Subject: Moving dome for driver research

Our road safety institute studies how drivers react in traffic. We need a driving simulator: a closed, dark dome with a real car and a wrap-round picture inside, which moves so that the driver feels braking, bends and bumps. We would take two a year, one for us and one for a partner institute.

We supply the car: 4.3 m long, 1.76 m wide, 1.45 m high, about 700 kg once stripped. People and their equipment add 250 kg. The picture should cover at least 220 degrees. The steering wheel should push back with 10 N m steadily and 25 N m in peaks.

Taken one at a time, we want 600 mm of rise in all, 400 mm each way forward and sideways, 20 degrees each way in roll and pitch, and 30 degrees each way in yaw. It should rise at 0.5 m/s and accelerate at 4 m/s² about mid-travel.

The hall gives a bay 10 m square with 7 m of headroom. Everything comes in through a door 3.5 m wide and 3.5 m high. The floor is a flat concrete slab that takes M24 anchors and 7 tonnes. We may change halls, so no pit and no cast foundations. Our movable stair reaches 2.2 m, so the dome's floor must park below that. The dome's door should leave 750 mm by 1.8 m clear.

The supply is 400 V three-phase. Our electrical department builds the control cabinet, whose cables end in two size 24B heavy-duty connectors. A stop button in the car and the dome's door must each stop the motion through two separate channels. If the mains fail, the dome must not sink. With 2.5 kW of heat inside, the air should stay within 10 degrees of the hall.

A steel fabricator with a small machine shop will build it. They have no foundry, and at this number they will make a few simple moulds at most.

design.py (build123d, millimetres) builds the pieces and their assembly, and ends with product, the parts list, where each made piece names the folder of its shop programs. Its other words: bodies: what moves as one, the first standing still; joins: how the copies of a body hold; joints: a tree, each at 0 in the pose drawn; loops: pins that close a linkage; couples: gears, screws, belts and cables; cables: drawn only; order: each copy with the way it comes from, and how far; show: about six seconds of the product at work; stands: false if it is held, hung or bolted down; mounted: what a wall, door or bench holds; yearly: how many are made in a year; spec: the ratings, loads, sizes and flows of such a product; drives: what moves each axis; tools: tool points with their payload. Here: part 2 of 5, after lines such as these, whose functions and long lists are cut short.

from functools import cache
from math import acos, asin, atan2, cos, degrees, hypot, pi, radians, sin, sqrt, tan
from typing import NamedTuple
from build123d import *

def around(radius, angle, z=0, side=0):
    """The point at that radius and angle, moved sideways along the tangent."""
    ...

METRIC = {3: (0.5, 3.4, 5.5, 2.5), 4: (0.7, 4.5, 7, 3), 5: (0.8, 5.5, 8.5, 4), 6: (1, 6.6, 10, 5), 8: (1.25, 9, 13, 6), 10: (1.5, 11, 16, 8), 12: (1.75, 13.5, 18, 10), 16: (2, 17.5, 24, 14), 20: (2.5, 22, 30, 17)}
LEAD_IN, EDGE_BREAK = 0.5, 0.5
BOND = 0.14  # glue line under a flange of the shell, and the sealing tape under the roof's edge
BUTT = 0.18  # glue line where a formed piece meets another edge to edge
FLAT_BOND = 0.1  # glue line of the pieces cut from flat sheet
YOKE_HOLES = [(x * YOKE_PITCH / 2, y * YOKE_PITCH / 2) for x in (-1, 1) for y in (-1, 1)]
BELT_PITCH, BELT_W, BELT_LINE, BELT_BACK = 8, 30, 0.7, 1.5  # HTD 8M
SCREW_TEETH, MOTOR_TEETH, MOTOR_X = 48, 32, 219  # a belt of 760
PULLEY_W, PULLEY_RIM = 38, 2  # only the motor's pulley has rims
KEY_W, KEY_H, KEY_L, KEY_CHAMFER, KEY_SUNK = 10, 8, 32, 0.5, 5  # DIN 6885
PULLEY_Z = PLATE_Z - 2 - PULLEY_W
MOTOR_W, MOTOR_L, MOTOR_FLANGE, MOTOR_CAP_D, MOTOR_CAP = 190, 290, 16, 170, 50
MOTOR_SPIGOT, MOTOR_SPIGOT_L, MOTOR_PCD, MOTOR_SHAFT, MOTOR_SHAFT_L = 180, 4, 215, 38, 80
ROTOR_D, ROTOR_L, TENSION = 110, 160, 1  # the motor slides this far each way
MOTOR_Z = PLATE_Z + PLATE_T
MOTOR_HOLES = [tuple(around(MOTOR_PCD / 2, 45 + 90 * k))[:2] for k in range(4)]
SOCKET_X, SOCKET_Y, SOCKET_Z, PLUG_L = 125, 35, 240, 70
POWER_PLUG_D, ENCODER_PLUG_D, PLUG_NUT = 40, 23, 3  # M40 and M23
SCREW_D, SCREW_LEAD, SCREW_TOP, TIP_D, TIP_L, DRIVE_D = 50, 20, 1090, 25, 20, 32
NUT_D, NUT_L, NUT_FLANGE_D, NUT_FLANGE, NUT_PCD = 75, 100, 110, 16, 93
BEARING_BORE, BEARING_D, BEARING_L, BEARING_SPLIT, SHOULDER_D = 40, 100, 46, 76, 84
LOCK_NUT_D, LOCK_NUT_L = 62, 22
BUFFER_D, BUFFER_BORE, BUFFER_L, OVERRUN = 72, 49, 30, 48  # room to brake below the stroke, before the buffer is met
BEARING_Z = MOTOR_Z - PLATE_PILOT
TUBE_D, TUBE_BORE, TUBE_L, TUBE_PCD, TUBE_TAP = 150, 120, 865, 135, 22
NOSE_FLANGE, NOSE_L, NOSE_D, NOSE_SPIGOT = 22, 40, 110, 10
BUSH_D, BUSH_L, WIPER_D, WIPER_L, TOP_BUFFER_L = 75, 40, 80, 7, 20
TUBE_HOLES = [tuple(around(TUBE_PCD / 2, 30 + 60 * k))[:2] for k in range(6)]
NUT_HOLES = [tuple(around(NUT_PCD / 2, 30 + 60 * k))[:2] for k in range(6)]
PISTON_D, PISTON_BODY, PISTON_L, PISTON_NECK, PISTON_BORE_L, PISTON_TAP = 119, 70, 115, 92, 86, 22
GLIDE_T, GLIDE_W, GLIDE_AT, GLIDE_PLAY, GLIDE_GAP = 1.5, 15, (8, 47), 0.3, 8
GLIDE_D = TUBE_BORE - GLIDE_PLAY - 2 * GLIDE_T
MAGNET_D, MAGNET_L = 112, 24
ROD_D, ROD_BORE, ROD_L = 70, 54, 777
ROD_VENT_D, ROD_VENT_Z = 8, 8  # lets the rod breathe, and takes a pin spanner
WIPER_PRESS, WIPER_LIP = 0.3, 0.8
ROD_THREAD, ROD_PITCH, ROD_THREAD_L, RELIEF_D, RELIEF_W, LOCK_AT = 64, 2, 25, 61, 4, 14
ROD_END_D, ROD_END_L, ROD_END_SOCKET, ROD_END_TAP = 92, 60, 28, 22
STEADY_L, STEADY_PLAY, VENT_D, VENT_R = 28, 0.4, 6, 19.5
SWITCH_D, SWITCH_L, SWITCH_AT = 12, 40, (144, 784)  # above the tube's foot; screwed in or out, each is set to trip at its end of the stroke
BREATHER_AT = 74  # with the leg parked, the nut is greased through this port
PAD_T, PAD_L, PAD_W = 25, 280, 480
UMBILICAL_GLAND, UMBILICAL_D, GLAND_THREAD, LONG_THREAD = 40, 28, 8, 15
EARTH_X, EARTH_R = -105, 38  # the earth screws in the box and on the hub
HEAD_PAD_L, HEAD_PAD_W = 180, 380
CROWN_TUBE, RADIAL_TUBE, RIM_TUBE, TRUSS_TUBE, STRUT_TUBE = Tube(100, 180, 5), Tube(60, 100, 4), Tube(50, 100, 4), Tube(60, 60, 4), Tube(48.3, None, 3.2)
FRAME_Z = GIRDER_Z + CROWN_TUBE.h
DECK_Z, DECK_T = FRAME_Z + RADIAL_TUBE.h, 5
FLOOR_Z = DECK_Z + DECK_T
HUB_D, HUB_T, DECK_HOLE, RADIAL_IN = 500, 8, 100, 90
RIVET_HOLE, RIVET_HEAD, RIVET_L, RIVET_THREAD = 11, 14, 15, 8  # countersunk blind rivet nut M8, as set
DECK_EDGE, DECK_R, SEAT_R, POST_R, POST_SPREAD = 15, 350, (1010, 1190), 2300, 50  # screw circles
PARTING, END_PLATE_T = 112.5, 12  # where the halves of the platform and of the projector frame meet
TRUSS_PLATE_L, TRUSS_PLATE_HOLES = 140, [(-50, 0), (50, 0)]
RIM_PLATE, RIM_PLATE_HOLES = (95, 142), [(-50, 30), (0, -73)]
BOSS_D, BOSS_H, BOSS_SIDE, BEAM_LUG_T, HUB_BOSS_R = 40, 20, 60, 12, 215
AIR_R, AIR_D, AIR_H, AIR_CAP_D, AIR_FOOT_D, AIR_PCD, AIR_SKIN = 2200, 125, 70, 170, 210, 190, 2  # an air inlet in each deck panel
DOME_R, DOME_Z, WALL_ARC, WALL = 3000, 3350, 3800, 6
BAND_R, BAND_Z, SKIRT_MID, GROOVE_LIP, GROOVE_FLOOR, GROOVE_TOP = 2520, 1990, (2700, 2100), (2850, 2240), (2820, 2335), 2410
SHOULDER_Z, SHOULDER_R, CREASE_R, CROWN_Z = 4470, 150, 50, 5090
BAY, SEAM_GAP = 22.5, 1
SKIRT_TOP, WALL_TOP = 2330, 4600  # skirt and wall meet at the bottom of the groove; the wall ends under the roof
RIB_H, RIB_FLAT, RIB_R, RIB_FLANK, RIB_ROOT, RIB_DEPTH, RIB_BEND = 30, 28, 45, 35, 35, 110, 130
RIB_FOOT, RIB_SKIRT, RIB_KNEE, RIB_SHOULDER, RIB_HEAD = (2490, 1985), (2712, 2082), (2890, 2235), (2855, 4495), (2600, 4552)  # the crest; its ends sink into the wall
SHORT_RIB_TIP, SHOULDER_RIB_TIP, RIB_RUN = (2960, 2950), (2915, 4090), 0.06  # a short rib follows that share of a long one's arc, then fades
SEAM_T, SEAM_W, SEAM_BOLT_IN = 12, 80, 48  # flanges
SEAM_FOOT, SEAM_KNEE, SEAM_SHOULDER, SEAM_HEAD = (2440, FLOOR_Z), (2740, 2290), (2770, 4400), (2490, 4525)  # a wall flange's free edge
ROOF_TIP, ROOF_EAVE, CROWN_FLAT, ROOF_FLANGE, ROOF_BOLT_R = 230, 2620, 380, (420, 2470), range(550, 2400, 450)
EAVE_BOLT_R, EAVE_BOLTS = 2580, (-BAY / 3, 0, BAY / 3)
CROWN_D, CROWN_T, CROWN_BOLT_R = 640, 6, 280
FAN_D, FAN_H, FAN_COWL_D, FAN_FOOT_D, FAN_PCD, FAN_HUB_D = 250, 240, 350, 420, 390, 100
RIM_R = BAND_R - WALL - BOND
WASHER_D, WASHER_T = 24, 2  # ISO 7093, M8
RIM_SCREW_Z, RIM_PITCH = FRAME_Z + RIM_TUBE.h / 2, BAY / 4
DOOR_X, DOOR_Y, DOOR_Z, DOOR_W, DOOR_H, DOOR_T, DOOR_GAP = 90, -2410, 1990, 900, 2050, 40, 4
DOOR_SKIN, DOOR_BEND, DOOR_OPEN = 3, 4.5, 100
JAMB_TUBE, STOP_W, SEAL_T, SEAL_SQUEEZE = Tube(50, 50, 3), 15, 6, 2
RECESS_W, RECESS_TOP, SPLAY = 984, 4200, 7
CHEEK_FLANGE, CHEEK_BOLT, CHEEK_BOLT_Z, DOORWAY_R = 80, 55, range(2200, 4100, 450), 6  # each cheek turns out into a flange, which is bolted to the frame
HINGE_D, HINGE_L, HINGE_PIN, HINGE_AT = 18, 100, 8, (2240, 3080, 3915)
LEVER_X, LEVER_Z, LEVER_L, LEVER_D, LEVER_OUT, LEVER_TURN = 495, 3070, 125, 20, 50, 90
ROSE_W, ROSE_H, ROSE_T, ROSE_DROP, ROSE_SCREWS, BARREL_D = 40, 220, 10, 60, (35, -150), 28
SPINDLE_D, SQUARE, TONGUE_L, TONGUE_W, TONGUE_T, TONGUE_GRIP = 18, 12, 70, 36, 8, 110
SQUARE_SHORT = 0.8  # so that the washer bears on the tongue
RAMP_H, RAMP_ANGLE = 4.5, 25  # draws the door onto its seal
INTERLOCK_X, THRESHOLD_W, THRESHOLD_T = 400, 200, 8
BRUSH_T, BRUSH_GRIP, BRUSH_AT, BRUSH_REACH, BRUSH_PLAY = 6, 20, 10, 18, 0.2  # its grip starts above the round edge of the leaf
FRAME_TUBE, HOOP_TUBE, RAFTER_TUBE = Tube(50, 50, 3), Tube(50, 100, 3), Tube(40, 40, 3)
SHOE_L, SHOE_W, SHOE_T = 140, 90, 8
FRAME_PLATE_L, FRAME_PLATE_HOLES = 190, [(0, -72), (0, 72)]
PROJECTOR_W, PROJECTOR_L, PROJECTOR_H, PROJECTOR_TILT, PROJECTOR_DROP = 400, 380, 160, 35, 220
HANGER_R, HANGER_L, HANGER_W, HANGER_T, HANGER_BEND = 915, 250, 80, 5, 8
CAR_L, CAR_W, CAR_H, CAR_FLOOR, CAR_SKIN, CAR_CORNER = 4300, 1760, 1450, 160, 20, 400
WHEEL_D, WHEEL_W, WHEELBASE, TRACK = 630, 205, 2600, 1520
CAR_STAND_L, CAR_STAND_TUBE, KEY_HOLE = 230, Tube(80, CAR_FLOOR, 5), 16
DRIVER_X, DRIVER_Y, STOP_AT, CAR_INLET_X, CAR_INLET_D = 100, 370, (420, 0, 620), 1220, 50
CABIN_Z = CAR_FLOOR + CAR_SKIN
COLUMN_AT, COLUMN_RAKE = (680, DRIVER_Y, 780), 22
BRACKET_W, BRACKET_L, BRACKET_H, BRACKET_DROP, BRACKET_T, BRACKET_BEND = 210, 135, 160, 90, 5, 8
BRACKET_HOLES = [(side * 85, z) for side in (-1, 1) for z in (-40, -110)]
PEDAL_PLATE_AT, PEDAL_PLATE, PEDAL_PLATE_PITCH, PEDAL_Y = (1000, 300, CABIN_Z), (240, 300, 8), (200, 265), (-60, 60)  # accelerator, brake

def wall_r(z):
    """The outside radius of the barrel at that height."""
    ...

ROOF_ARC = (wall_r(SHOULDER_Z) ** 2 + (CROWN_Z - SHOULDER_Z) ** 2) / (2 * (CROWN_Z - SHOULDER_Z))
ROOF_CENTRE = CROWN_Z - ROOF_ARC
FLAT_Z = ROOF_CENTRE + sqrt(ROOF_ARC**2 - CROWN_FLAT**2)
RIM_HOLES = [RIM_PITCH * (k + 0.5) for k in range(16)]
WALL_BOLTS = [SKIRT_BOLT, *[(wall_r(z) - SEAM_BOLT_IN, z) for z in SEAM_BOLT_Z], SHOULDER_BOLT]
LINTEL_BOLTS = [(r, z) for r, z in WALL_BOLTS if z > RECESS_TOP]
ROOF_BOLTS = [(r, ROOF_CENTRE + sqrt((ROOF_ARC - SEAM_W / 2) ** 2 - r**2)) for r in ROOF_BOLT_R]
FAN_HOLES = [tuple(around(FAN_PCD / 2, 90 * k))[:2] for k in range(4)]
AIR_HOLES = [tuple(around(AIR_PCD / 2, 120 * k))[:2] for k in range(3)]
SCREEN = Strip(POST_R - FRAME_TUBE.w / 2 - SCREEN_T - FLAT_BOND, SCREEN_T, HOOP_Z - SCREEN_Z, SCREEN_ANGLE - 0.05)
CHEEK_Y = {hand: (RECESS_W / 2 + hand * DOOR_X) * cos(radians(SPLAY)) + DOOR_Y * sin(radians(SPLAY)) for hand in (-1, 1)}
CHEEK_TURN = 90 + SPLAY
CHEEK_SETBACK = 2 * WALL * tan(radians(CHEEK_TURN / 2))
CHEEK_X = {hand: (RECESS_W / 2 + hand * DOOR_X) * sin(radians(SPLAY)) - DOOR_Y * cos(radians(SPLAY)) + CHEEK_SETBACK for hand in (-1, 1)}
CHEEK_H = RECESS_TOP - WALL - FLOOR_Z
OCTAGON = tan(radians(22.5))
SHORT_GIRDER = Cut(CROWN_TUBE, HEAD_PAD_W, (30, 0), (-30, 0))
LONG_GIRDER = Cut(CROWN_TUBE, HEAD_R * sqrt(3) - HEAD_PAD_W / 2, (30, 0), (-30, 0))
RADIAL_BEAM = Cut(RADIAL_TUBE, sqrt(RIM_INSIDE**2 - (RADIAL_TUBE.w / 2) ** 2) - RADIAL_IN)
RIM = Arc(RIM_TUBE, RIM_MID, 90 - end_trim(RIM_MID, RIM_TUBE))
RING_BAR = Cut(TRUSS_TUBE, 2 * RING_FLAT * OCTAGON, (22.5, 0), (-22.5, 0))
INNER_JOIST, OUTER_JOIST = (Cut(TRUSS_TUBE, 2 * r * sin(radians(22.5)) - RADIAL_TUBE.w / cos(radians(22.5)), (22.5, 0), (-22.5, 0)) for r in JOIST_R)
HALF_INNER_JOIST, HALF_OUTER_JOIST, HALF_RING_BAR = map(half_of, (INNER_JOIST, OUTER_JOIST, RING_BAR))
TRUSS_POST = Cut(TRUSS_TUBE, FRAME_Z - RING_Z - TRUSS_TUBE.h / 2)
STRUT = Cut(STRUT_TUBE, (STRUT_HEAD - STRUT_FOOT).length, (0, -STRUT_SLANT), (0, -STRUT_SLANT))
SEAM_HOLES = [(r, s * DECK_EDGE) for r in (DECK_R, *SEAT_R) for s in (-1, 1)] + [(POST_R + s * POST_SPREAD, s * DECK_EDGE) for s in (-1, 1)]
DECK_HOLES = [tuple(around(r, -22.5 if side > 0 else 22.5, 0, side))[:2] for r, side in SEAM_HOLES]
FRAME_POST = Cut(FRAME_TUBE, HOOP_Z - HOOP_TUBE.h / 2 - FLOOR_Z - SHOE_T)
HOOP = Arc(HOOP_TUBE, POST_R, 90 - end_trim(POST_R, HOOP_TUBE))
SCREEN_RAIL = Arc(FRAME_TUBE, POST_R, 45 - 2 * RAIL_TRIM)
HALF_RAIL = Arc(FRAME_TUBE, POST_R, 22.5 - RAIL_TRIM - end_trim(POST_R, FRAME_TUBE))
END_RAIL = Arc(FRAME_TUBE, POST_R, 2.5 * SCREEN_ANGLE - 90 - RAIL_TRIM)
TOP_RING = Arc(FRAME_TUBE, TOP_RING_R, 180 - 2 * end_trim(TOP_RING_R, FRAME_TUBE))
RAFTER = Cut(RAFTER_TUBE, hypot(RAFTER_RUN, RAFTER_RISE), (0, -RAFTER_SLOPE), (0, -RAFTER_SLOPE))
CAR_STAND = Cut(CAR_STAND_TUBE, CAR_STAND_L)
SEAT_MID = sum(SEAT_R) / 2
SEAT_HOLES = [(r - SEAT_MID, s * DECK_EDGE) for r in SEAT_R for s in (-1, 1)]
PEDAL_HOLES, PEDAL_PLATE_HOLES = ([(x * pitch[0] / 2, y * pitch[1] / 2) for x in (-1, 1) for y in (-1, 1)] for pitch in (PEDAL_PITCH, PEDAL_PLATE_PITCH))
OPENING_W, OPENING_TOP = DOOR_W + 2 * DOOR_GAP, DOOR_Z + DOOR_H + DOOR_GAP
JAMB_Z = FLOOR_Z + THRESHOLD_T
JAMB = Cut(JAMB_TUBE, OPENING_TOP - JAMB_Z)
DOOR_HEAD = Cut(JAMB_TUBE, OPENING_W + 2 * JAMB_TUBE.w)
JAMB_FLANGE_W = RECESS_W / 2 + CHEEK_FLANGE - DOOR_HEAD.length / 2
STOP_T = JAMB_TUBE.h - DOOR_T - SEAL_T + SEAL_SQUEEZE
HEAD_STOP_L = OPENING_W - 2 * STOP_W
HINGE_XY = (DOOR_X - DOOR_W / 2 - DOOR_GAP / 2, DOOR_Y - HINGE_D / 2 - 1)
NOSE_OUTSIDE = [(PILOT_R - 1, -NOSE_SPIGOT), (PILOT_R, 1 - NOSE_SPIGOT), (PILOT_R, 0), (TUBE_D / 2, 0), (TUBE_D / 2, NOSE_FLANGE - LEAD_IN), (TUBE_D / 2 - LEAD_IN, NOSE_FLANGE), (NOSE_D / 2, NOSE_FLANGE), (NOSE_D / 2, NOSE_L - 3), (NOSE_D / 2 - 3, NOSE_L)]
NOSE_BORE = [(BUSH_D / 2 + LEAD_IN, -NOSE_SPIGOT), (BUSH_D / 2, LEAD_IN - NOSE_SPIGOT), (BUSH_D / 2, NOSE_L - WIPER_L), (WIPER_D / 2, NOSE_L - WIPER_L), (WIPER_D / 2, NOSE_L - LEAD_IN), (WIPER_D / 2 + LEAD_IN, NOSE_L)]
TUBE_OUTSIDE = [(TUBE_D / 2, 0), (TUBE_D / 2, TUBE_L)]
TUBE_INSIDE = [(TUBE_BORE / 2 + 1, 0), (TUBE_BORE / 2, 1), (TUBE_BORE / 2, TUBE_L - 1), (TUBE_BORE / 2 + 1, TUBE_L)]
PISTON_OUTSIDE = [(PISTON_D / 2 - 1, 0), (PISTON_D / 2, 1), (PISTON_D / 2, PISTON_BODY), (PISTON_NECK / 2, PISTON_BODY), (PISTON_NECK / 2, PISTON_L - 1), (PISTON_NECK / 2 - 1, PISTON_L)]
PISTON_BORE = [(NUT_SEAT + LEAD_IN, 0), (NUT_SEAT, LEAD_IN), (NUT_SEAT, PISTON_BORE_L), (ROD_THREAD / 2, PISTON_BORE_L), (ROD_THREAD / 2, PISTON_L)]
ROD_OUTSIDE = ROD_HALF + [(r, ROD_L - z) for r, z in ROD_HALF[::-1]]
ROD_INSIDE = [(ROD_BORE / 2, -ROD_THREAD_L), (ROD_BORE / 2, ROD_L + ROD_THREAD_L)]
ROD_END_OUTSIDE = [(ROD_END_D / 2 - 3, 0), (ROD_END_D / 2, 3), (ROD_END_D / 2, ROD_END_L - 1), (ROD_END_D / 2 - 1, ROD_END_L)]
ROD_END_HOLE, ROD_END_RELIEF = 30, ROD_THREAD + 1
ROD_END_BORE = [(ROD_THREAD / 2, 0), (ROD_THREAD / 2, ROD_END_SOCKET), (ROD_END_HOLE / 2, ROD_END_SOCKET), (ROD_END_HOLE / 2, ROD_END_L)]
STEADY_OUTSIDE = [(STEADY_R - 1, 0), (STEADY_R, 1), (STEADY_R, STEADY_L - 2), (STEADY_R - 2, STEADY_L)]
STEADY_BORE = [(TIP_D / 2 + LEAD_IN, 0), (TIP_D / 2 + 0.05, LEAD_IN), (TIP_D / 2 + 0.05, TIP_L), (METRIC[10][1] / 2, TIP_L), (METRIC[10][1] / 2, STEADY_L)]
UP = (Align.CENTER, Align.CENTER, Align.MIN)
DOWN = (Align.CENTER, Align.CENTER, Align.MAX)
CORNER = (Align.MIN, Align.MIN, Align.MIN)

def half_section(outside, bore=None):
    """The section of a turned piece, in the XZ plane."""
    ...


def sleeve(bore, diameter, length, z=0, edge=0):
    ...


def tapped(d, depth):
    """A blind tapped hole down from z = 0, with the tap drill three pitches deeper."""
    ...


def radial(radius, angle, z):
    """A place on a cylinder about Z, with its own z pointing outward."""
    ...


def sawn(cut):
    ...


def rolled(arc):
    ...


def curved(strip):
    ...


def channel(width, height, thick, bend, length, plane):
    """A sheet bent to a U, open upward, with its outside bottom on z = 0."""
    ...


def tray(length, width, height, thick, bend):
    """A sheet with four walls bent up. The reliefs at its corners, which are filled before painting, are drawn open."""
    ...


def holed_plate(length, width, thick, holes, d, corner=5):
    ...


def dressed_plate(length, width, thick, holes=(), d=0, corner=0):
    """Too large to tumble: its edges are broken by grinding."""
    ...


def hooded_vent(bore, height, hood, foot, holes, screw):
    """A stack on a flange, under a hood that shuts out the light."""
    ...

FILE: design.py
def make_lock_nut():
    with BuildPart() as nut:
        add(sleeve(BEARING_BORE, LOCK_NUT_D, LOCK_NUT_L))
        with PolarLocations(LOCK_NUT_D / 2, 4):
            Box(5, 6, LOCK_NUT_L, mode=Mode.SUBTRACT)
    return nut.part


def keyway(shaft):
    """The key's seat in a shaft, on its +x side."""
    with BuildPart() as seat:
        with BuildSketch(Plane.YZ.offset(shaft / 2 - KEY_SUNK)):
            with Locations((0, PULLEY_Z + PULLEY_W / 2)):
                SlotOverall(KEY_L, KEY_W, rotation=90)
        extrude(amount=KEY_H)
    return seat.part


def make_key():
    with BuildPart() as key:
        with BuildSketch():
            SlotOverall(KEY_L, KEY_W)
        extrude(amount=KEY_H)
        chamfer(key.faces().sort_by(Axis.Z)[0].edges() + key.faces().sort_by(Axis.Z)[-1].edges(), KEY_CHAMFER)
    return key.part


def make_ball_screw():
    steps = [(DRIVE_D, PULLEY_Z, BEARING_Z - LOCK_NUT_L), (BEARING_BORE, BEARING_Z - LOCK_NUT_L, BEARING_Z + BEARING_L), (SCREW_D, BEARING_Z + BEARING_L, SCREW_TOP), (TIP_D, SCREW_TOP, SCREW_TOP + TIP_L)]
    with BuildPart() as screw:
        revolve(half_section([(d / 2, z) for d, *ends in steps for z in ends]), Axis.Z)
        chamfer([screw.edges().sort_by(Axis.Z)[k] for k in (0, -1)], 1)
        add(keyway(DRIVE_D), mode=Mode.SUBTRACT)
        with Locations((0, 0, SCREW_TOP + TIP_L)):
            Hole(5, 22)  # M10
    return screw.part


def make_ball_nut():
    with BuildPart() as nut:
        Cylinder(NUT_FLANGE_D / 2, NUT_FLANGE, align=UP)
        Cylinder(NUT_D / 2, NUT_L, align=UP)
        Hole(SCREW_D / 2 + 0.05)
        with Locations(*NUT_HOLES):
            Hole(METRIC[10][1] / 2)
        with Locations(radial(NUT_FLANGE_D / 2, 180, NUT_FLANGE / 2)):
            Hole(3.5, 10)  # grease port
    return nut.part


def make_lower_buffer():
    return sleeve(BUFFER_BORE, BUFFER_D, BUFFER_L)


def make_upper_buffer():
    return sleeve(BUFFER_D, NOSE_D, TOP_BUFFER_L, edge=2)


def make_piston():
    with BuildPart() as piston:
        revolve(half_section(PISTON_OUTSIDE, PISTON_BORE), Axis.Z)
        for z in GLIDE_AT:
            add(sleeve(GLIDE_D, TUBE_BORE, GLIDE_W, z), mode=Mode.SUBTRACT)
        with Locations(*[Pos(x, y, 0) * Rot(180, 0, 0) for x, y in NUT_HOLES]):
            add(tapped(10, PISTON_TAP), mode=Mode.SUBTRACT)
        with Locations(radial(PISTON_NECK / 2, 0, PISTON_L - LOCK_AT)):
            Hole(4, PISTON_NECK / 2)  # M8
    return piston.part


def make_glide_ring():
    with BuildPart() as ring:
        add(sleeve(GLIDE_D, TUBE_BORE - GLIDE_PLAY, GLIDE_W - 0.2, 0.1))
        with Locations((GLIDE_D / 2, 0, 0)):  # the gap lets air past
            Box(10, GLIDE_GAP, GLIDE_W, align=UP, mode=Mode.SUBTRACT)
    return ring.part


def make_piston_magnet():
    return sleeve(PISTON_NECK + 0.2, MAGNET_D, MAGNET_L, edge=LEAD_IN)


def make_rod():
    with BuildPart() as rod:
        revolve(half_section(ROD_OUTSIDE, ROD_INSIDE), Axis.Z)
        for z in (-RELIEF_W, ROD_L):
            add(sleeve(RELIEF_D, ROD_D, RELIEF_W, z), mode=Mode.SUBTRACT)
        with Locations(radial(ROD_D / 2, 0, ROD_VENT_Z)):
            Hole(ROD_VENT_D / 2, ROD_D / 2)
    return rod.part


def make_rod_end():
    with BuildPart() as end:
        revolve(half_section(ROD_END_OUTSIDE, ROD_END_BORE), Axis.Z)
        add(sleeve(ROD_END_HOLE, ROD_END_RELIEF, RELIEF_W, ROD_END_SOCKET - RELIEF_W), mode=Mode.SUBTRACT)
        with Locations(*[(x, y, ROD_END_L) for x, y in YOKE_HOLES]):
            add(tapped(12, ROD_END_TAP), mode=Mode.SUBTRACT)
        with Locations(radial(ROD_END_D / 2, 0, LOCK_AT)):
            Hole(4, ROD_END_D / 2)  # M8
    return end.part


def make_set_screw():
    with BuildPart() as screw:
        Cylinder(4, 12, align=DOWN)
        chamfer(screw.edges().sort_by(Axis.Z)[0], 0.6)
        with BuildSketch():
            RegularPolygon(2, 6, major_radius=False)
        extrude(amount=-4.7, mode=Mode.SUBTRACT)
    return screw.part


def make_screw_steady():
    with BuildPart() as steady:
        revolve(half_section(STEADY_OUTSIDE, STEADY_BORE), Axis.Z)
        with PolarLocations(VENT_R, 3):
            Hole(VENT_D / 2)
    return steady.part


def make_leg_tube():
    with BuildPart() as tube:
        revolve(half_section(TUBE_OUTSIDE, TUBE_INSIDE), Axis.Z)
        with Locations(*[Pos(x, y, z) * Rot(flip, 0, 0) for x, y in TUBE_HOLES for z, flip in ((0, 180), (TUBE_L, 0))]):
            add(tapped(8, TUBE_TAP), mode=Mode.SUBTRACT)
        with Locations(*[radial(TUBE_D / 2, 180, z) for z in (BREATHER_AT, *SWITCH_AT)]):
            Hole(SWITCH_D / 2, TUBE_D / 2)  # M12 x 1
    return tube.part


def make_nose():
    with BuildPart() as nose:
        revolve(half_section(NOSE_OUTSIDE, NOSE_BORE), Axis.Z)
        with Locations(*TUBE_HOLES):
            Hole(METRIC[8][1] / 2)
    return nose.part


def make_rod_bush():
    return sleeve(ROD_D + 0.12, BUSH_D, BUSH_L)


def make_rod_wiper():
    seat, neck = (WIPER_D + WIPER_PRESS) / 2, ROD_D / 2 + 1
    outside = [(seat - LEAD_IN, 0), (seat, LEAD_IN), (seat, WIPER_L), (neck + 1, WIPER_L), (neck, WIPER_L + 3)]
    with BuildPart() as wiper:
        revolve(half_section(outside, [(neck, 0), (neck, WIPER_L - 2), ((ROD_D - WIPER_LIP) / 2, WIPER_L + 3)]), Axis.Z)
    return wiper.part


def make_reed_switch():
    """Its face is at the origin, its lead at the top."""
    with BuildPart() as switch:
        Cylinder(SWITCH_D / 2, SWITCH_L, align=UP)
        with BuildSketch(Plane.XY.offset(SWITCH_NUT)):
            RegularPolygon(8.5, 6, major_radius=False)
        extrude(amount=4)
    return switch.part


def make_door_switch():
    with BuildPart() as switch:
        Cylinder(SWITCH_D / 2, JAMB_TUBE.h + 15, align=UP)
        with BuildSketch(Plane.XY.offset(JAMB_TUBE.h)):
            RegularPolygon(8.5, 6, major_radius=False)
        extrude(amount=4)
    return switch.part


def make_breather():
    with BuildPart() as breather:
        Cylinder(SWITCH_D / 2, 10, align=DOWN)
        with BuildSketch():
            RegularPolygon(8.5, 6, major_radius=False)
        extrude(amount=5)
        with Locations((0, 0, 5)):
            Cone(7, 5, 8, align=UP)
    return breather.part


def make_servomotor():
    """The flange lies on z = 0; stator, brake and encoder are inside."""
    with BuildPart() as motor:
        with BuildSketch():
            RectangleRounded(MOTOR_W, MOTOR_W, 16)
            with Locations(*MOTOR_HOLES):
                Circle(6 + TENSION, mode=Mode.SUBTRACT)
        extrude(amount=MOTOR_FLANGE)
        Cylinder(MOTOR_SPIGOT / 2, MOTOR_SPIGOT_L, align=DOWN)
        with BuildSketch(Plane.XY.offset(MOTOR_FLANGE)) as frame:
            Rectangle(MOTOR_W, MOTOR_W)
            chamfer(frame.vertices(), 58)
            with PolarLocations(MOTOR_W / 2, 4):
                with GridLocations(1, 20, 1, 3):
                    Rectangle(8, 6, mode=Mode.SUBTRACT)
        extrude(amount=MOTOR_L - MOTOR_FLANGE)
        with Locations((0, 0, MOTOR_L)):
            Cylinder(MOTOR_CAP_D / 2, MOTOR_CAP, align=UP)
        fillet(motor.edges().sort_by(Axis.Z)[-1], 10)
        with Locations((MOTOR_W / 2 - 20, 0, SOCKET_Z)):
            Box(SOCKET_X + 45 - MOTOR_W / 2, 2 * SOCKET_Y + 50, 45, align=(Align.MIN, Align.CENTER, Align.MIN))
        for y, plug in ((-SOCKET_Y, POWER_PLUG_D), (SOCKET_Y, ENCODER_PLUG_D)):
            with Locations((SOCKET_X, y, SOCKET_Z)):
                Cylinder(plug / 2, 15, align=DOWN)
        revolve(half_section([(MOTOR_SHAFT / 2 + 0.03, -MOTOR_SPIGOT_L), (MOTOR_SHAFT / 2 + 0.03, 39.9), (ROTOR_D / 2 + 1, 39.9), (ROTOR_D / 2 + 1, 40.1 + ROTOR_L), (MOTOR_SHAFT / 2 + 0.03, 40.1 + ROTOR_L), (MOTOR_SHAFT / 2 + 0.03, MOTOR_L + 1)]), Axis.Z, mode=Mode.SUBTRACT)
    return motor.part


def make_servomotor_rotor():
    with BuildPart() as rotor:
        with Locations((0, 0, -MOTOR_SHAFT_L)):
            Cylinder(MOTOR_SHAFT / 2, MOTOR_SHAFT_L + MOTOR_L, align=UP)
        with Locations((0, 0, 40)):
            Cylinder(ROTOR_D / 2, ROTOR_L, align=UP)
        with Locations((0, 0, -MOTOR_Z)):
            add(keyway(MOTOR_SHAFT), mode=Mode.SUBTRACT)
    return rotor.part


def make_plug(diameter):
    nut = diameter / 2 + PLUG_NUT
    with BuildPart() as plug:
        revolve(half_section([(diameter / 4 + 2, -PLUG_L), (nut - 2, 15 - PLUG_L), (nut - 2, -22), (nut, -22), (nut, 0)]), Axis.Z)
        Hole(diameter / 2, 15)
    return plug.part


def pitch_r(teeth):
    return teeth * BELT_PITCH / (2 * pi)


def make_pulley(teeth, bore, rims):
    tips = pitch_r(teeth) - BELT_LINE
    with BuildPart() as pulley:
        with BuildSketch():
            Circle(tips)
            with PolarLocations(tips - 0.9, teeth):
                Circle(2.8, mode=Mode.SUBTRACT)
        extrude(amount=PULLEY_W)
        if rims:
            with Locations((0, 0, 0), (0, 0, PULLEY_W - PULLEY_RIM)):
                Cylinder(tips + 4, PULLEY_RIM, align=UP)
        Hole(bore / 2)
        Box(bore / 2 + KEY_H - KEY_SUNK + 0.3, KEY_W, PULLEY_W, align=(Align.MIN, Align.CENTER, Align.MIN), mode=Mode.SUBTRACT)
        with Locations(radial(tips, 0, PULLEY_W / 2)):
            Hole(4, tips)  # M8
    return pulley.part


def belt_line(offset):
    """The loop round both pulleys, that far outside the pitch line."""
    big, small = pitch_r(SCREW_TEETH) + offset, pitch_r(MOTOR_TEETH) + offset
    leave = degrees(acos((big - small) / MOTOR_X))
    a, b, motor = around(big, leave), around(small, leave), Vector(MOTOR_X, 0)
    with BuildSketch() as loop:
        with BuildLine():
            ThreePointArc(a, (-big, 0), (a.X, -a.Y))
            Line((a.X, -a.Y), (MOTOR_X + b.X, -b.Y))
            ThreePointArc((MOTOR_X + b.X, -b.Y), (MOTOR_X + small, 0), motor + b)
            Line(motor + b, a)
        make_face()
    return loop.sketch


def make_toothed_belt():
    with BuildPart() as belt:
        extrude(belt_line(BELT_BACK), BELT_W, dir=(0, 0, 1))
        extrude(belt_line(-BELT_LINE), BELT_W, dir=(0, 0, 1), mode=Mode.SUBTRACT)  # drawn to the land between its teeth
    return belt.part


# ---------------------------------------------------------------- platform


def make_upper_joint_plate():
    return dressed_plate(HEAD_PAD_L, HEAD_PAD_W, PAD_T, HEAD_TAPS, 12, 12)  # M12


def make_short_girder():
    return sawn(SHORT_GIRDER)


def make_long_girder():
    return sawn(LONG_GIRDER)


def make_hub_plate():
    with BuildPart() as plate:
        add(sleeve(UMBILICAL_GLAND + 0.5, HUB_D, HUB_T))
        with Locations((-EARTH_R, 0)):
            Hole(3)  # M6
    return plate.part


def make_rivet_nut():
    """The collar that forms behind the wall is left off."""
    body, head = RIVET_HOLE / 2, RIVET_HEAD / 2
    with BuildPart() as nut:
        revolve(half_section([(body, -RIVET_L), (body, body - head), (head, 0)], [(4, -RIVET_L), (4, RIVET_THREAD - RIVET_L), (4.5, RIVET_THREAD - RIVET_L), (4.5, 0)]), Axis.Z)
    return nut.part


def make_radial_beam():
    with BuildPart() as beam:
        add(sawn(RADIAL_BEAM))
        with Locations(*[(r - RADIAL_IN, side, RADIAL_TUBE.h / 2) for r, side in SEAM_HOLES]):
            CounterSinkHole(RIVET_HOLE / 2, RIVET_HEAD / 2, 2 * RADIAL_TUBE.wall, 90)
    return beam.part


def make_rim():
    with BuildPart() as rim:
        add(rolled(RIM))
        with Locations(*[radial(RIM_R + 1, angle, 0) for angle in RIM_HOLES]):
            CounterSinkHole(RIVET_HOLE / 2, RIVET_HEAD / 2 + 1, 2 * RIM_TUBE.wall, 90)
    return rim.part


def make_inner_joist():
    return sawn(INNER_JOIST)


def make_outer_joist():
    return sawn(OUTER_JOIST)


def make_ring_bar():
    return sawn(RING_BAR)


def make_half_inner_joist():
    return sawn(HALF_INNER_JOIST)


def make_half_outer_joist():
    return sawn(HALF_OUTER_JOIST)


def make_half_ring_bar():
    return sawn(HALF_RING_BAR)


def make_truss_end_plate():
    return holed_plate(TRUSS_PLATE_L, TRUSS_TUBE.h, END_PLATE_T, TRUSS_PLATE_HOLES, METRIC[12][1])


def make_rim_end_plate():
    """x points outward from the middle of the rim's section, y up."""
    with BuildPart() as plate:
        with BuildSketch():
            with Locations((RIM_TUBE.w / 2 - 1, RIM_TUBE.h / 2)):
                RectangleRounded(*RIM_PLATE, 8, align=(Align.MAX, Align.MAX))
            with Locations(*RIM_PLATE_HOLES):
                Circle(METRIC[12][1] / 2, mode=Mode.SUBTRACT)
        extrude(amount=END_PLATE_T)
    return plate.part


def make_tapped_boss():
    return sleeve(12, BOSS_D, BOSS_H)  # M12


def make_beam_lug():
    """Welded to the side of a radial beam, which lies toward -x."""
    with BuildPart() as lug:
        with BuildSketch():
            Circle(BOSS_D / 2)
            Rectangle(BOSS_SIDE - RADIAL_TUBE.w / 2, BOSS_D, align=(Align.MAX, Align.CENTER))
            Circle(METRIC[12][1] / 2, mode=Mode.SUBTRACT)
        extrude(amount=BEAM_LUG_T)
    return lug.part


def make_truss_post():
    return sawn(TRUSS_POST)


def make_strut():
    return sawn(STRUT)


def make_deck_panel():
    with BuildPart() as panel:
        with BuildSketch():
            Circle(RIM_R - 2)
            Circle(DECK_HOLE / 2, mode=Mode.SUBTRACT)
            with Locations((2, 0)):
                Polygon((0, 0), (DOME_R, -DOME_R * OCTAGON), (DOME_R, DOME_R * OCTAGON), align=None, mode=Mode.INTERSECT)
            with Locations(*DECK_HOLES):
                Circle(METRIC[8][1] / 2, mode=Mode.SUBTRACT)
            with Locations((AIR_R, 0)):
                Circle(AIR_D / 2, mode=Mode.SUBTRACT)
                with Locations(*AIR_HOLES):
                    Circle(2, mode=Mode.SUBTRACT)  # M4
        extrude(amount=DECK_T)
    return panel.part


def make_air_inlet():
    return hooded_vent(AIR_D, AIR_H, AIR_CAP_D, AIR_FOOT_D, AIR_HOLES, 4)


# ---------------------------------------------------------------- shell


def upward(edges):
    """The edges of a profile drawn as (x, z), in order and each running up."""
    return [e if (e @ 1).Y > (e @ 0).Y else e.reversed() for e in sorted(edges, key=lambda e: (e @ 0.5).Y)]


def corners(outline, *points):
    return [outline.vertices().sort_by_distance((*p, 0))[0] for p in points]


def grown(profile, out):
    """All that lies between the dome's axis and a profile moved outward by out."""
    rows = [[edge @ t + (edge % t).rotate(Axis.Z, -90) * out for t in (0, 0.5, 1)] for edge in profile]
    with BuildSketch() as outline:
        with BuildLine():
            for edge, points in zip(profile, rows):
                Line(points[::2]) if edge.geom_type == GeomType.LINE else ThreePointArc(points)
            Polyline(rows[0][0], (0, rows[0][0].Y), (0, rows[-1][-1].Y), rows[-1][-1])
        make_face()
    return outline.sketch


@cache
def dome_profile():
    """The outside of the dome as (x, z), from below the rim to the crown: skirt, groove, barrel, shoulder, roof."""
    foot, lip, shoulder = (BAND_R, FRAME_Z - 200), (wall_r(GROOVE_TOP), GROOVE_TOP), (wall_r(SHOULDER_Z), SHOULDER_Z)
    with BuildSketch() as outline:
        with BuildLine():
            Polyline((0, CROWN_Z), (0, foot[1]), foot, (BAND_R, BAND_Z))
            ThreePointArc((BAND_R, BAND_Z), SKIRT_MID, GROOVE_LIP)
            Polyline(GROOVE_LIP, GROOVE_FLOOR, lip)
            ThreePointArc(lip, (DOME_R, DOME_Z), shoulder)
            RadiusArc(shoulder, (0, CROWN_Z), -ROOF_ARC)
        make_face()
        fillet(corners(outline, (BAND_R, BAND_Z), GROOVE_LIP, GROOVE_FLOOR, lip), CREASE_R)
        fillet(corners(outline, shoulder), SHOULDER_R)
    return upward(e for e in outline.edges() if (e @ 0.5).X > 1 and (e @ 0.5).Y > foot[1] + 1)


@cache
def rib_crests(long):
    """The ribs of one seam: a long one from the band to the roof, or a short one over the skirt and another over the shoulder."""
    with BuildSketch() as outline:
        with BuildLine():
            ThreePointArc(RIB_FOOT, RIB_SKIRT, RIB_KNEE)
            ThreePointArc(RIB_KNEE, (DOME_R + RIB_H, DOME_Z), RIB_SHOULDER)
            Polyline(RIB_SHOULDER, RIB_HEAD, (0, DOME_Z), RIB_FOOT)
        make_face()
        fillet(corners(outline, RIB_KNEE, RIB_SHOULDER), RIB_BEND)
    skirt, knee, barrel, shoulder, roof = crest = upward(e for e in outline.edges() if (e @ 0.5).X > BAND_R)
    if long:
        return [crest]
    low, high = (Edge.make_three_point_arc(*[barrel @ (start + RIB_RUN * t) for t in (0, 0.5, 1)]) for start in (0, 1 - RIB_RUN))
    return [[skirt, knee, low, Edge.make_tangent_arc(low @ 1, low % 1, SHORT_RIB_TIP)], upward([Edge.make_tangent_arc(high @ 0, -(high % 0), SHOULDER_RIB_TIP), high, shoulder, roof])]


def rib_section(out):
    """A rounded ridge with sloping flanks; its crest lies on the origin."""
    top = RIB_FLAT / 2 + (RIB_R + out) * tan(radians(45 - RIB_FLANK / 2))
    root = top + (RIB_DEPTH + out) * tan(radians(RIB_FLANK))
    with BuildSketch() as section:
        Polygon((top, out), (-top, out), (-root, -RIB_DEPTH), (root, -RIB_DEPTH), align=None)
        fillet(section.vertices().group_by(Axis.Y)[-1], RIB_R + out)
    return section.sketch


def rib(crest, out):
    start = Plane.XZ * crest[0]
    with BuildPart() as ridge:
        with BuildSketch(Plane(start @ 0, x_dir=(0, -1, 0), z_dir=start % 0)):
            add(rib_section(out))
        sweep(path=Plane.XZ * Wire(crest))
    return ridge.part


def seam_plane(angle, off=0):
    """The upright plane of a seam, moved by off toward greater angles, which is the way it looks."""
    return Plane(around(0, angle, 0, off), z_dir=around(1, angle + 90))


@cache
def bay(out):
    """All that lies inside the wall's outside (out = 0) or inside (-WALL), from a long rib on X to the short ribs one bay on, and a little beyond."""
    spare = BAY / 3
    with BuildPart() as solid:
        with BuildSketch(Plane.XZ.rotated((0, 0, -spare))):
            add(grown(dome_profile(), out))
            with Locations((DOME_R / 2 + out, 0)):
                Rectangle(DOME_R, WALL_TOP + 150, align=(Align.MIN, Align.MIN), mode=Mode.INTERSECT)
        revolve(axis=Axis.Z, revolution_arc=BAY + 2 * spare)
        for angle, long in ((0, True), (BAY, False)):
            for crest in rib_crests(long):
                add(rib(crest, out), rotation=(0, 0, angle))
                fillet(solid.edges(Select.NEW), RIB_ROOT - out)
    return solid.part


def on_roof(radius, angle, out):
    """A place on the roof's sphere, with its own z pointing outward."""
    return Pos(0, 0, ROOF_CENTRE) * Rot(0, 0, angle) * Rot(0, degrees(asin(radius / ROOF_ARC)), 0) * Pos(0, 0, ROOF_ARC + out)


EAVE_SEATS = tuple(on_roof(EAVE_BOLT_R, BAY / 2 + a, 1) for a in EAVE_BOLTS)
BAND_SEATS = tuple(radial(BAND_R + 1, a, RIM_SCREW_Z) for a in RIM_HOLES[:4])
ROOF_SEATS = (*[on_roof(EAVE_BOLT_R, a, WALL + 1) for a in EAVE_BOLTS], Pos(CROWN_BOLT_R, 0, FLAT_Z + WALL + 1))


@cache
def panel(skirt):
    """One bay of the skirt or of the wall, trimmed and drilled."""
    z0, z1 = (FRAME_Z, SKIRT_TOP) if skirt else (SKIRT_TOP + BUTT, WALL_TOP)
    with BuildPart() as skin:
        with Locations((BAND_R / 1.2, SEAM_GAP / 2, z0)):
            Box(DOME_R, DOME_R, z1 - z0, align=CORNER)
        split(bisect_by=seam_plane(BAY, -SEAM_GAP / 2), keep=Keep.BOTTOM)
        add(bay(0), mode=Mode.INTERSECT)
        add(bay(-WALL), mode=Mode.SUBTRACT)
        with Locations(*(BAND_SEATS if skirt else EAVE_SEATS)):
            Hole(METRIC[8][1] / 2, 2 * WALL)
    return skin.part


def handed_panel(hand, skirt=False, door=False):
    """The panel to the right (1) or left (-1) of a long rib; beside the door, the recess is cut out of it."""
    with BuildPart() as skin:
        add(panel(skirt))
        if door:
            with BuildSketch(Plane.YZ.rotated((0, 0, SPLAY))):
                with Locations((CHEEK_Y[hand] + WALL + BUTT, DECK_Z)):
                    RectangleRounded(RECESS_W, RECESS_TOP + BUTT - DECK_Z, DOORWAY_R, align=(Align.MAX, Align.MIN))
            extrude(amount=2 * DOME_R, mode=Mode.SUBTRACT)
        if hand < 0:
            mirror(about=Plane.XZ, mode=Mode.REPLACE)
    return skin.part


def make_right_wall_panel():
    return handed_panel(1)


def make_left_wall_panel():
    return handed_panel(-1)


def make_right_door_panel():
    return handed_panel(1, door=True)


def make_left_door_panel():
    return handed_panel(-1, door=True)


def make_skirt_panel():
    return handed_panel(1, skirt=True)


def make_right_door_skirt():
    return handed_panel(1, skirt=True, door=True)


def make_left_door_skirt():
    return handed_panel(-1, skirt=True, door=True)


def seam_section(long, out):
    """The dome's half section through the crests of a seam's ribs."""
    with BuildSketch() as section:
        for profile in (dome_profile(), *rib_crests(long)):
            add(grown(profile, out))
    return section.sketch


def wall_flange(long, foot, holes):
    """Drawn flat, as (x, z). It stands inward from a segment's edge."""
    with BuildSketch() as room:
        with BuildLine():
            Polyline(SEAM_SHOULDER, SEAM_HEAD, (SEAM_HEAD[0], CROWN_Z), (0, CROWN_Z), (0, FLOOR_Z), SEAM_FOOT, SEAM_KNEE)
            ThreePointArc(SEAM_KNEE, (DOME_R - WALL - SEAM_W, DOME_Z), SEAM_SHOULDER)
        make_face()
        fillet(corners(room, SEAM_KNEE, SEAM_SHOULDER), SHOULDER_R)
    with BuildPart() as flange:
        with BuildSketch():
            add(seam_section(long, -WALL - BOND))
            add(room.sketch, mode=Mode.SUBTRACT)
            Rectangle(2 * DOME_R, foot, align=(Align.MIN, Align.MIN), mode=Mode.SUBTRACT)
            with Locations(*holes):
                Circle(METRIC[8][1] / 2, mode=Mode.SUBTRACT)
        extrude(amount=SEAM_T, dir=(0, 0, 1))
    return flange.part


def make_long_rib_flange():
    return wall_flange(True, FLOOR_Z, WALL_BOLTS)


def make_short_rib_flange():
    return wall_flange(False, FLOOR_Z, WALL_BOLTS)


def make_lintel_flange():
    return wall_flange(True, RECESS_TOP + FLAT_BOND, LINTEL_BOLTS)


def roof_section(out):
    """All that lies under the roof, which is flat round the crown."""
    with BuildSketch() as section:
        with Locations((0, ROOF_CENTRE)):
            Circle(ROOF_ARC + out)
        with Locations((0, FLAT_Z + out)):
            Rectangle(DOME_R, DOME_R / 3, align=(Align.MIN, Align.MAX), mode=Mode.INTERSECT)
    return section.sketch


def make_roof_sector():
    with BuildPart() as roof:
        with BuildSketch(Plane.XZ.rotated((0, 0, -BAY))):
            add(roof_section(BOND + WALL))
            add(roof_section(BOND), mode=Mode.SUBTRACT)
        revolve(axis=Axis.Z, revolution_arc=2 * BAY)
        with Locations((ROOF_TIP, -DOME_R / 2, 0)):
            Box(ROOF_EAVE - ROOF_TIP, DOME_R, 2 * DOME_R, align=CORNER, mode=Mode.INTERSECT)
        split(bisect_by=seam_plane(BAY / 2, -SEAM_GAP / 2), keep=Keep.BOTTOM)
        split(bisect_by=seam_plane(-BAY / 2, SEAM_GAP / 2), keep=Keep.TOP)
        with Locations(*ROOF_SEATS):
            Hole(METRIC[8][1] / 2, 2 * WALL)
    return roof.part


def make_roof_flange():
    """Drawn flat, as (x, z)."""
    with BuildPart() as flange:
        with BuildSketch():
            add(roof_section(0))
            add(roof_section(-SEAM_W), mode=Mode.SUBTRACT)
            with Locations((ROOF_FLANGE[0], 0)):
                Rectangle(ROOF_FLANGE[1] - ROOF_FLANGE[0], CROWN_Z, align=(Align.MIN, Align.MIN), mode=Mode.INTERSECT)
            with Locations(*ROOF_BOLTS):
                Circle(METRIC[8][1] / 2, mode=Mode.SUBTRACT)
        extrude(amount=SEAM_T)
    return flange.part

def make_crown_plate():
    """Ties the sectors' tips together and carries the fan."""
    with BuildPart() as plate:
        add(sleeve(FAN_D, CROWN_D, CROWN_T))
        chamfer(plate.edges().filter_by(GeomType.CIRCLE).group_by(SortBy.RADIUS)[-1], EDGE_BREAK)
        with PolarLocations(CROWN_BOLT_R, 16, BAY / 2):
            Hole(METRIC[8][1] / 2)
        with Locations(*FAN_HOLES):
            Hole(2.5)  # M5
    return plate.part


def make_roof_fan():
    """The impeller is drawn in one with its housing."""
    with BuildPart() as fan:
        add(hooded_vent(FAN_D, FAN_H, FAN_COWL_D, FAN_FOOT_D, FAN_HOLES, 5))
        Cylinder(FAN_HUB_D / 2, FAN_H / 2, align=UP)
        with PolarLocations(FAN_D / 4, 4, 45):
            Box(FAN_D / 2 + AIR_SKIN, 6, 6, align=UP)
        with Locations((0, 0, FAN_H / 3)), PolarLocations(FAN_D / 3 - 5, 5):
            Box(FAN_D / 3, 60, AIR_SKIN, rotation=(30, 0, 0))
    return fan.part


def make_shell_washer():
    return sleeve(8.4, WASHER_D, WASHER_T)


# ---------------------------------------------------------------- door


def cheek_outline(hand):
    """x runs outward along the cheek from its bend, y up. Its edge follows the wall."""
    with BuildSketch() as outline:
        with Locations((-((CHEEK_Y[hand] + WALL) ** 2) / (2 * wall_r(GROOVE_TOP)), 0)):
            add(grown(dome_profile(), 0))
        with Locations((CHEEK_X[hand], FLOOR_Z)):
            Rectangle(DOME_R, CHEEK_H, align=(Align.MIN, Align.MIN), mode=Mode.INTERSECT)
    return outline.sketch


def recess_cheek(hand):
    bend = Axis((CHEEK_X[hand], 0, WALL / 2 - 1.5 * hand * WALL), (0, -hand, 0))
    with BuildPart() as flange:
        with Locations((CHEEK_X[hand], FLOOR_Z, 0)):
            Box(CHEEK_FLANGE - CHEEK_SETBACK, CHEEK_H, WALL, align=(Align.MAX, Align.MIN, Align.MIN))
        with Locations(*[(CHEEK_X[hand] + CHEEK_SETBACK - CHEEK_BOLT, z) for z in CHEEK_BOLT_Z]):
            Hole(METRIC[8][1] / 2, 2 * WALL)
    with BuildPart() as cheek:
        extrude(cheek_outline(hand), WALL, dir=(0, 0, 1))
        revolve(cheek.faces().sort_by(Axis.X)[0], bend, CHEEK_TURN)
        add(flange.part.rotate(bend, CHEEK_TURN))
    return cheek.part


def make_right_recess_cheek():
    return recess_cheek(1)


def make_left_recess_cheek():
    return recess_cheek(-1)


def make_soffit():
    with BuildPart() as soffit:
        with BuildSketch() as outline:
            Circle(wall_r(RECESS_TOP))
            with Locations((0, DOOR_Y + WALL)):
                Rectangle(DOME_R, DOME_R, align=(Align.CENTER, Align.MAX), mode=Mode.INTERSECT)
            for hand in (-1, 1):
                with Locations(Rot(0, 0, hand * SPLAY) * Pos(hand * (CHEEK_Y[hand] + WALL + DOME_R / 2), -DOME_R)):
                    Rectangle(DOME_R, DOME_R, mode=Mode.SUBTRACT)
            for corner in outline.vertices().sort_by(Axis.Y)[:2]:  # clear of the round corners of the wall's opening
                with Locations(corner):
                    Rectangle(2 * DOORWAY_R, 2 * WALL + 2, rotation=SPLAY if corner.X > 0 else -SPLAY, mode=Mode.SUBTRACT)
            with Locations(Pos(0, 3 - RIB_H - wall_r(RECESS_TOP)) * Rot(0, 0, 180)):  # closes the foot of the rib over the door
                add(rib_section(0))
        extrude(amount=WALL)
    return soffit.part


def make_transom():
    with BuildPart() as transom:
        Box(DOOR_HEAD.length, RECESS_TOP - WALL - OPENING_TOP - JAMB_TUBE.h, WALL, align=(Align.CENTER, Align.MIN, Align.MIN))
    return transom.part


def make_threshold():
    """Carries the jambs, and takes two of the deck's screws."""
    with BuildPart() as threshold:
        with BuildSketch() as outline:
            with Locations((DOOR_X, DOOR_Y)):
                Rectangle(DOOR_HEAD.length, THRESHOLD_W, align=(Align.CENTER, Align.MIN))
            fillet(outline.vertices().group_by(Axis.Y)[-1], 40)
            with Locations(*[(side, -r) for r, side in SEAM_HOLES[6:]]):
                Circle(METRIC[8][1] / 2, mode=Mode.SUBTRACT)
        extrude(amount=THRESHOLD_T)
    return threshold.part


def make_door_jamb():
    return sawn(JAMB)


def make_jamb_flange():
    """Welded along a jamb's outer side, flush with its front."""
    return holed_plate(JAMB_FLANGE_W, JAMB.length, THRESHOLD_T, [(JAMB_FLANGE_W / 2 + CHEEK_BOLT - CHEEK_FLANGE, z - JAMB_Z - JAMB.length / 2) for z in CHEEK_BOLT_Z], METRIC[8][1])


def make_door_head():
    with BuildPart() as head:
        add(sawn(DOOR_HEAD))
        with Locations((INTERLOCK_AT, 0, 0)):
            Hole(SWITCH_D / 2, JAMB_TUBE.h)  # M12 x 1
    return head.part


def stop_bar(length):
    with BuildPart() as stop:
        Box(length, STOP_W, STOP_T, align=(Align.MIN, Align.CENTER, Align.CENTER))
    return stop.part


def make_door_stop():
    return stop_bar(JAMB.length)


def make_head_stop():
    return stop_bar(HEAD_STOP_L)


def make_door_seal():
    """Shuts out the light at jambs and head, and keeps the latch taut; drawn before the leaf squeezes it."""
    with BuildPart() as seal:
        with BuildSketch():
            Rectangle(OPENING_W, JAMB.length, align=(Align.CENTER, Align.MIN))
            Rectangle(HEAD_STOP_L, JAMB.length - STOP_W, align=(Align.CENTER, Align.MIN), mode=Mode.SUBTRACT)
        extrude(amount=SEAL_T)
    return seal.part


def make_door_leaf():
    """Drawn as it is bent, with its face down."""
    with BuildPart() as leaf:
        add(tray(DOOR_W, DOOR_H, DOOR_T, DOOR_SKIN, DOOR_BEND))
        with Locations(LEAF_LEVER):
            Hole(BARREL_D / 2 + 0.25)
            with Locations(*[(0, -z) for z in ROSE_SCREWS]):
                Hole(METRIC[5][1] / 2)
    return leaf.part


def hinge_half(hand):
    """A barrel about Z and the leaf by which it is welded; the lower half carries the pin."""
    face = DOOR_Y - HINGE_XY[1]
    with BuildPart() as half:
        with BuildSketch():
            Circle(HINGE_D / 2)
            with Locations((hand * 18, face - 2)):
                Rectangle(32, 4)
        extrude(amount=hand * HINGE_L / 2)
        if hand < 0:
            Cylinder(HINGE_PIN / 2, 30, align=UP)
        else:
            Cylinder(HINGE_PIN / 2 + 0.1, 32, align=UP, mode=Mode.SUBTRACT)
    return half.part


def make_hinge_pin_half():
    return hinge_half(-1)


def make_hinge_socket_half():
    return hinge_half(1)


def lever_lug(angle):
    """The stop lug on the spindle, or the track in which it runs."""
    with BuildPart() as lug:
        revolve(half_section([(BARREL_D / 2, 2), (BARREL_D / 2, 8)]), Axis.Z, angle)
    return lug.part


def make_lever_plate():
    """z points out of the door, y up."""
    with BuildPart() as plate:
        with BuildSketch():
            with Locations((0, -ROSE_DROP)):
                RectangleRounded(ROSE_W, ROSE_H, 12)
            with Locations(*[(0, z) for z in ROSE_SCREWS]):
                Circle(2.5, mode=Mode.SUBTRACT)  # M5
        extrude(amount=ROSE_T)
        Cylinder(BARREL_D / 2, JAMB_TUBE.h, align=DOWN)
        Hole(SPINDLE_D / 2 + 0.05)
        add(lever_lug(30 + LEVER_TURN), mode=Mode.SUBTRACT)
    return plate.part


def make_door_lever():
    with BuildPart() as lever:
        with Locations((0, 0, ROSE_T + 0.1)):
            Cylinder(LEVER_D / 2 + 2, LEVER_OUT, align=UP)
            Cylinder(SPINDLE_D / 2, ROSE_T + JAMB_TUBE.h + 0.3, align=DOWN)
        with Locations(Pos(0, 0, LEVER_OUT) * Rot(0, -90, 0)):
            Cylinder(LEVER_D / 2 - 1, LEVER_L, align=UP)
        fillet(lever.edges().sort_by(Axis.X)[0], 5)
        add(scale(lever_lug(30), (0.99, 0.99, 1), mode=Mode.PRIVATE, about=(0, 0, 0)))
        with Locations((0, 0, -JAMB_TUBE.h - 0.2)):
            Box(SQUARE, SQUARE, TONGUE_T - SQUARE_SHORT, align=DOWN)
            Cylinder(3, 2 * (TONGUE_T + 10), mode=Mode.SUBTRACT)  # M6
    return lever.part


def tongue_outline():
    with BuildSketch() as outline:
        SlotCenterPoint(((TONGUE_L - TONGUE_GRIP) / 2, 0), (TONGUE_L - TONGUE_W / 2, 0), TONGUE_W)
        Rectangle(SQUARE + 0.2, SQUARE + 0.2, mode=Mode.SUBTRACT)
    return outline.sketch


def make_latch_tongue():
    """Catches behind the jamb; its other end is the inside handle."""
    with BuildPart() as tongue:
        extrude(tongue_outline(), TONGUE_T)
        split(bisect_by=Plane((0, -TONGUE_W / 2, TONGUE_T - RAMP_H), z_dir=Vector(0, 0, 1).rotate(Axis.X, RAMP_ANGLE)), keep=Keep.BOTTOM)
    return tongue.part


def make_door_brush():
    """Its back lies on the leaf's outer face. The bristles are drawn as one block, just clear of the threshold."""
    with BuildPart() as brush:
        with Locations((0, 0, BRUSH_AT)):
            Box(DOOR_W, BRUSH_T, BRUSH_GRIP, align=(Align.CENTER, Align.MAX, Align.MIN))
        with Locations((0, -BRUSH_PLAY, BRUSH_AT)):
            Box(DOOR_W, BRUSH_T - 2 * BRUSH_PLAY, BRUSH_REACH, align=(Align.CENTER, Align.MAX, Align.MAX))
    return brush.part


def make_door_magnet():
    with BuildPart() as magnet:
        Cylinder(10, 5, align=UP)
    return magnet.part


# ---------------------------------------------------------------- inside the dome


def make_post_shoe():
    with BuildPart() as shoe:
        with BuildSketch():
            RectangleRounded(SHOE_L, SHOE_W, 10)
            with Locations(*[(r - POST_R, side) for r, side in SEAM_HOLES[-2:]]):
                Circle(METRIC[8][1] / 2, mode=Mode.SUBTRACT)
        extrude(amount=SHOE_T)
    return shoe.part


def make_frame_post():
    return sawn(FRAME_POST)


def make_screen_rail():
    return rolled(SCREEN_RAIL)


def make_half_rail():
    return rolled(HALF_RAIL)


def make_frame_end_plate():
    return holed_plate(FRAME_TUBE.w, FRAME_PLATE_L, END_PLATE_T, FRAME_PLATE_HOLES, METRIC[12][1])


def make_end_rail():
    return rolled(END_RAIL)


def make_hoop():
    return rolled(HOOP)


def make_top_ring():
    return rolled(TOP_RING)


def make_rafter():
    return sawn(RAFTER)


def make_screen_panel():
    return curved(SCREEN)


def make_projector_hanger():
    """Drawn as it is bent, with its arms up."""
    with BuildPart() as hanger:
        add(channel(PROJECTOR_W + 2 * HANGER_T, HANGER_L, HANGER_T, HANGER_BEND, HANGER_W, Plane.YZ))
        with Locations(Pos(0, 0, PROJECTOR_DROP) * Rot(90, 0, 0)):
            Hole(METRIC[10][1] / 2)
    return hanger.part


def make_projector():
    """The lens looks along X; the origin is on the tilt axis."""
    with BuildPart() as projector:
        Box(PROJECTOR_L, PROJECTOR_W, PROJECTOR_H)
        fillet(projector.edges().filter_by(Axis.Y), 20)
        with Locations(radial(PROJECTOR_L / 2, 0, 0)):
            Cone(45, 60, 70, align=UP)
        with Locations(*[(-PROJECTOR_L / 2, 60 + 16 * k, 0) for k in range(7)]):
            Box(10, 8, 90, mode=Mode.SUBTRACT)
        with Locations(*[radial(PROJECTOR_W / 2, a, 0) for a in (90, 270)]):
            Hole(5, 20)  # M10
    return projector.part


def make_car_stand():
    with BuildPart() as stand:
        add(sawn(CAR_STAND))
        with Locations(*[(CAR_STAND_L / 2 + x, y, CAR_FLOOR / 2) for x, y in SEAT_HOLES]):
            CounterBoreHole(METRIC[8][1] / 2, KEY_HOLE / 2, 2 * CAR_STAND_TUBE.wall)
        with Locations((CAR_STAND_L / 2, 0, CAR_FLOOR / 2)):
            Hole(METRIC[12][1] / 2, 2 * CAR_STAND_TUBE.wall)
    return stand.part


def make_locking_nut():
    """ISO 7040, M12."""
    with BuildPart() as nut:
        with BuildSketch():
            RegularPolygon(9, 6, major_radius=False)
        extrude(amount=10.8)
        with Locations((0, 0, 10.8)):
            Cone(8.45, 7.2, 3.6, align=UP)
        Hole(6)
    return nut.part


CAR_SIDE = [(-CAR_L / 2, 420), (-1950, CAR_FLOOR), (1980, CAR_FLOOR), (CAR_L / 2, 330), (2110, 700), (1150, 950), (300, CAR_H), (-1000, CAR_H), (-1650, 1050), (-2100, 980)]
CAR_FRONT = [(-CAR_W / 2, 0), (CAR_W / 2, 0), (CAR_W / 2, 900), (600, CAR_H + 50), (-600, CAR_H + 50), (-CAR_W / 2, 900)]
CAR_WINDOWS = [[(950, 970), (260, 1370), (-250, 1370), (-250, 970)], [(-340, 970), (-340, 1370), (-950, 1370), (-1450, 1030)]]
CAR_WHEELS = [(x * WHEELBASE / 2, y * TRACK / 2, WHEEL_D / 2 + 5) for x in (-1, 1) for y in (-1, 1)]


@cache
def car_hull(inward):
    """x points forward, z = 0 is the deck."""
    with BuildPart() as hull:
        with BuildSketch(Plane.XZ) as side:
            Polygon(*CAR_SIDE, align=None)
            fillet(side.vertices(), 150)
            offset(amount=-inward)
        extrude(amount=CAR_W, both=True)
        with BuildSketch(Plane.YZ):
            Polygon(*CAR_FRONT, align=None)
            offset(amount=-inward)
        extrude(amount=CAR_L, both=True, mode=Mode.INTERSECT)
        with BuildSketch():
            RectangleRounded(CAR_L + 10 - 2 * inward, CAR_W - 10 - 2 * inward, CAR_CORNER - inward)
        extrude(amount=2 * CAR_H, mode=Mode.INTERSECT)
        with Locations(*[Pos(x, y * 1.1, z) * Rot(90, 0, 0) for x, y, z in CAR_WHEELS]):
            Cylinder(WHEEL_D / 2 + 35 + inward, WHEEL_W + 0.1 * TRACK + 2 * inward, mode=Mode.SUBTRACT)
    return hull.part


def car_screen_opening(x0, x1, z):
    with BuildPart() as opening:
        with Locations(((x0 + x1) / 2, 0, z)):
            Box(x1 - x0, 1200, CAR_H, align=UP)
    return opening.part


def make_car_body():
    with BuildPart() as body:
        add(car_hull(0))
        add(car_hull(CAR_SKIN), mode=Mode.SUBTRACT)
        with BuildSketch(Plane.XZ):
            for window in CAR_WINDOWS:
                Polygon(*window, align=None)
        extrude(amount=CAR_W, both=True, mode=Mode.SUBTRACT)
        add([car_screen_opening(400, 1080, 930), car_screen_opening(-1580, -1120, 1000)], mode=Mode.SUBTRACT)
        with Locations(*[around(SEAT_MID, 45 + 90 * k, CAR_FLOOR + CAR_SKIN) for k in range(4)]):
            Hole(METRIC[12][1] / 2, CAR_SKIN)
        with Locations((STOP_AT[0], 0, CABIN_Z)):
            Hole(11, CAR_SKIN)
        with Locations((CAR_INLET_X, DRIVER_Y, CABIN_Z)):
            Hole(CAR_INLET_D / 2, CAR_SKIN)
        with Locations(PEDAL_PLATE_AT), Locations(*PEDAL_PLATE_HOLES):
            Hole(METRIC[8][1] / 2, CAR_SKIN)
    return body.part


def make_car_windscreen():
    with BuildPart() as glass:
        add(car_hull(0))
        add(car_hull(5), mode=Mode.SUBTRACT)
        add(car_screen_opening(400, 1080, 930), mode=Mode.INTERSECT)
    return glass.part


def make_car_wheel():
    rim = WHEEL_D / 2 - 110
    with BuildPart() as wheel:
        Cylinder(WHEEL_D / 2, WHEEL_W)
        chamfer(wheel.edges().filter_by(GeomType.CIRCLE), 25)
        with Locations((0, 0, WHEEL_W / 2)):
            Hole(rim, 20)
        with PolarLocations(0.6 * rim, 5):
            Hole(0.25 * rim)
    return wheel.part


def make_car_seat():
    with BuildPart() as seat:
        with BuildSketch(Plane.XZ) as side:
            Polygon((-250, 0), (280, 0), (300, 250), (-130, 200), (-330, 1020), (-440, 1000), align=None)
            fillet(side.vertices(), 35)
        extrude(amount=250, both=True)
    return seat.part


COLUMN = Pos(*COLUMN_AT) * Rot(0, COLUMN_RAKE - 90, 0)
BRACKET_SEATS = [Pos(-BRACKET_DROP, y, z) * Rot(0, 90, 0) for y, z in BRACKET_HOLES]


def make_car_dashboard():
    """The car's own dashboard, cross beam and console, with the steering column taken out."""
    with BuildPart() as dashboard:
        with BuildSketch(Plane.XZ):
            Polygon((620, 640), (900, 560), (900, 900), (680, 920), align=None)
        extrude(amount=600, both=True)
        with Locations((-100, 0, CABIN_Z)):
            Box(1000, 180, STOP_AT[2] - CABIN_Z, align=(Align.MIN, Align.CENTER, Align.MIN))
        with Locations(STOP_AT):
            Hole(11)  # M22 x 1.5
        with Locations(COLUMN * Pos(-BRACKET_DROP, 0, 0)):
            Box(400, BRACKET_W + 20, 800, align=(Align.MIN, Align.CENTER, Align.CENTER), mode=Mode.SUBTRACT)
        with Locations(*[COLUMN * at for at in BRACKET_SEATS]):
            Hole(4, 20)  # M8
    return dashboard.part
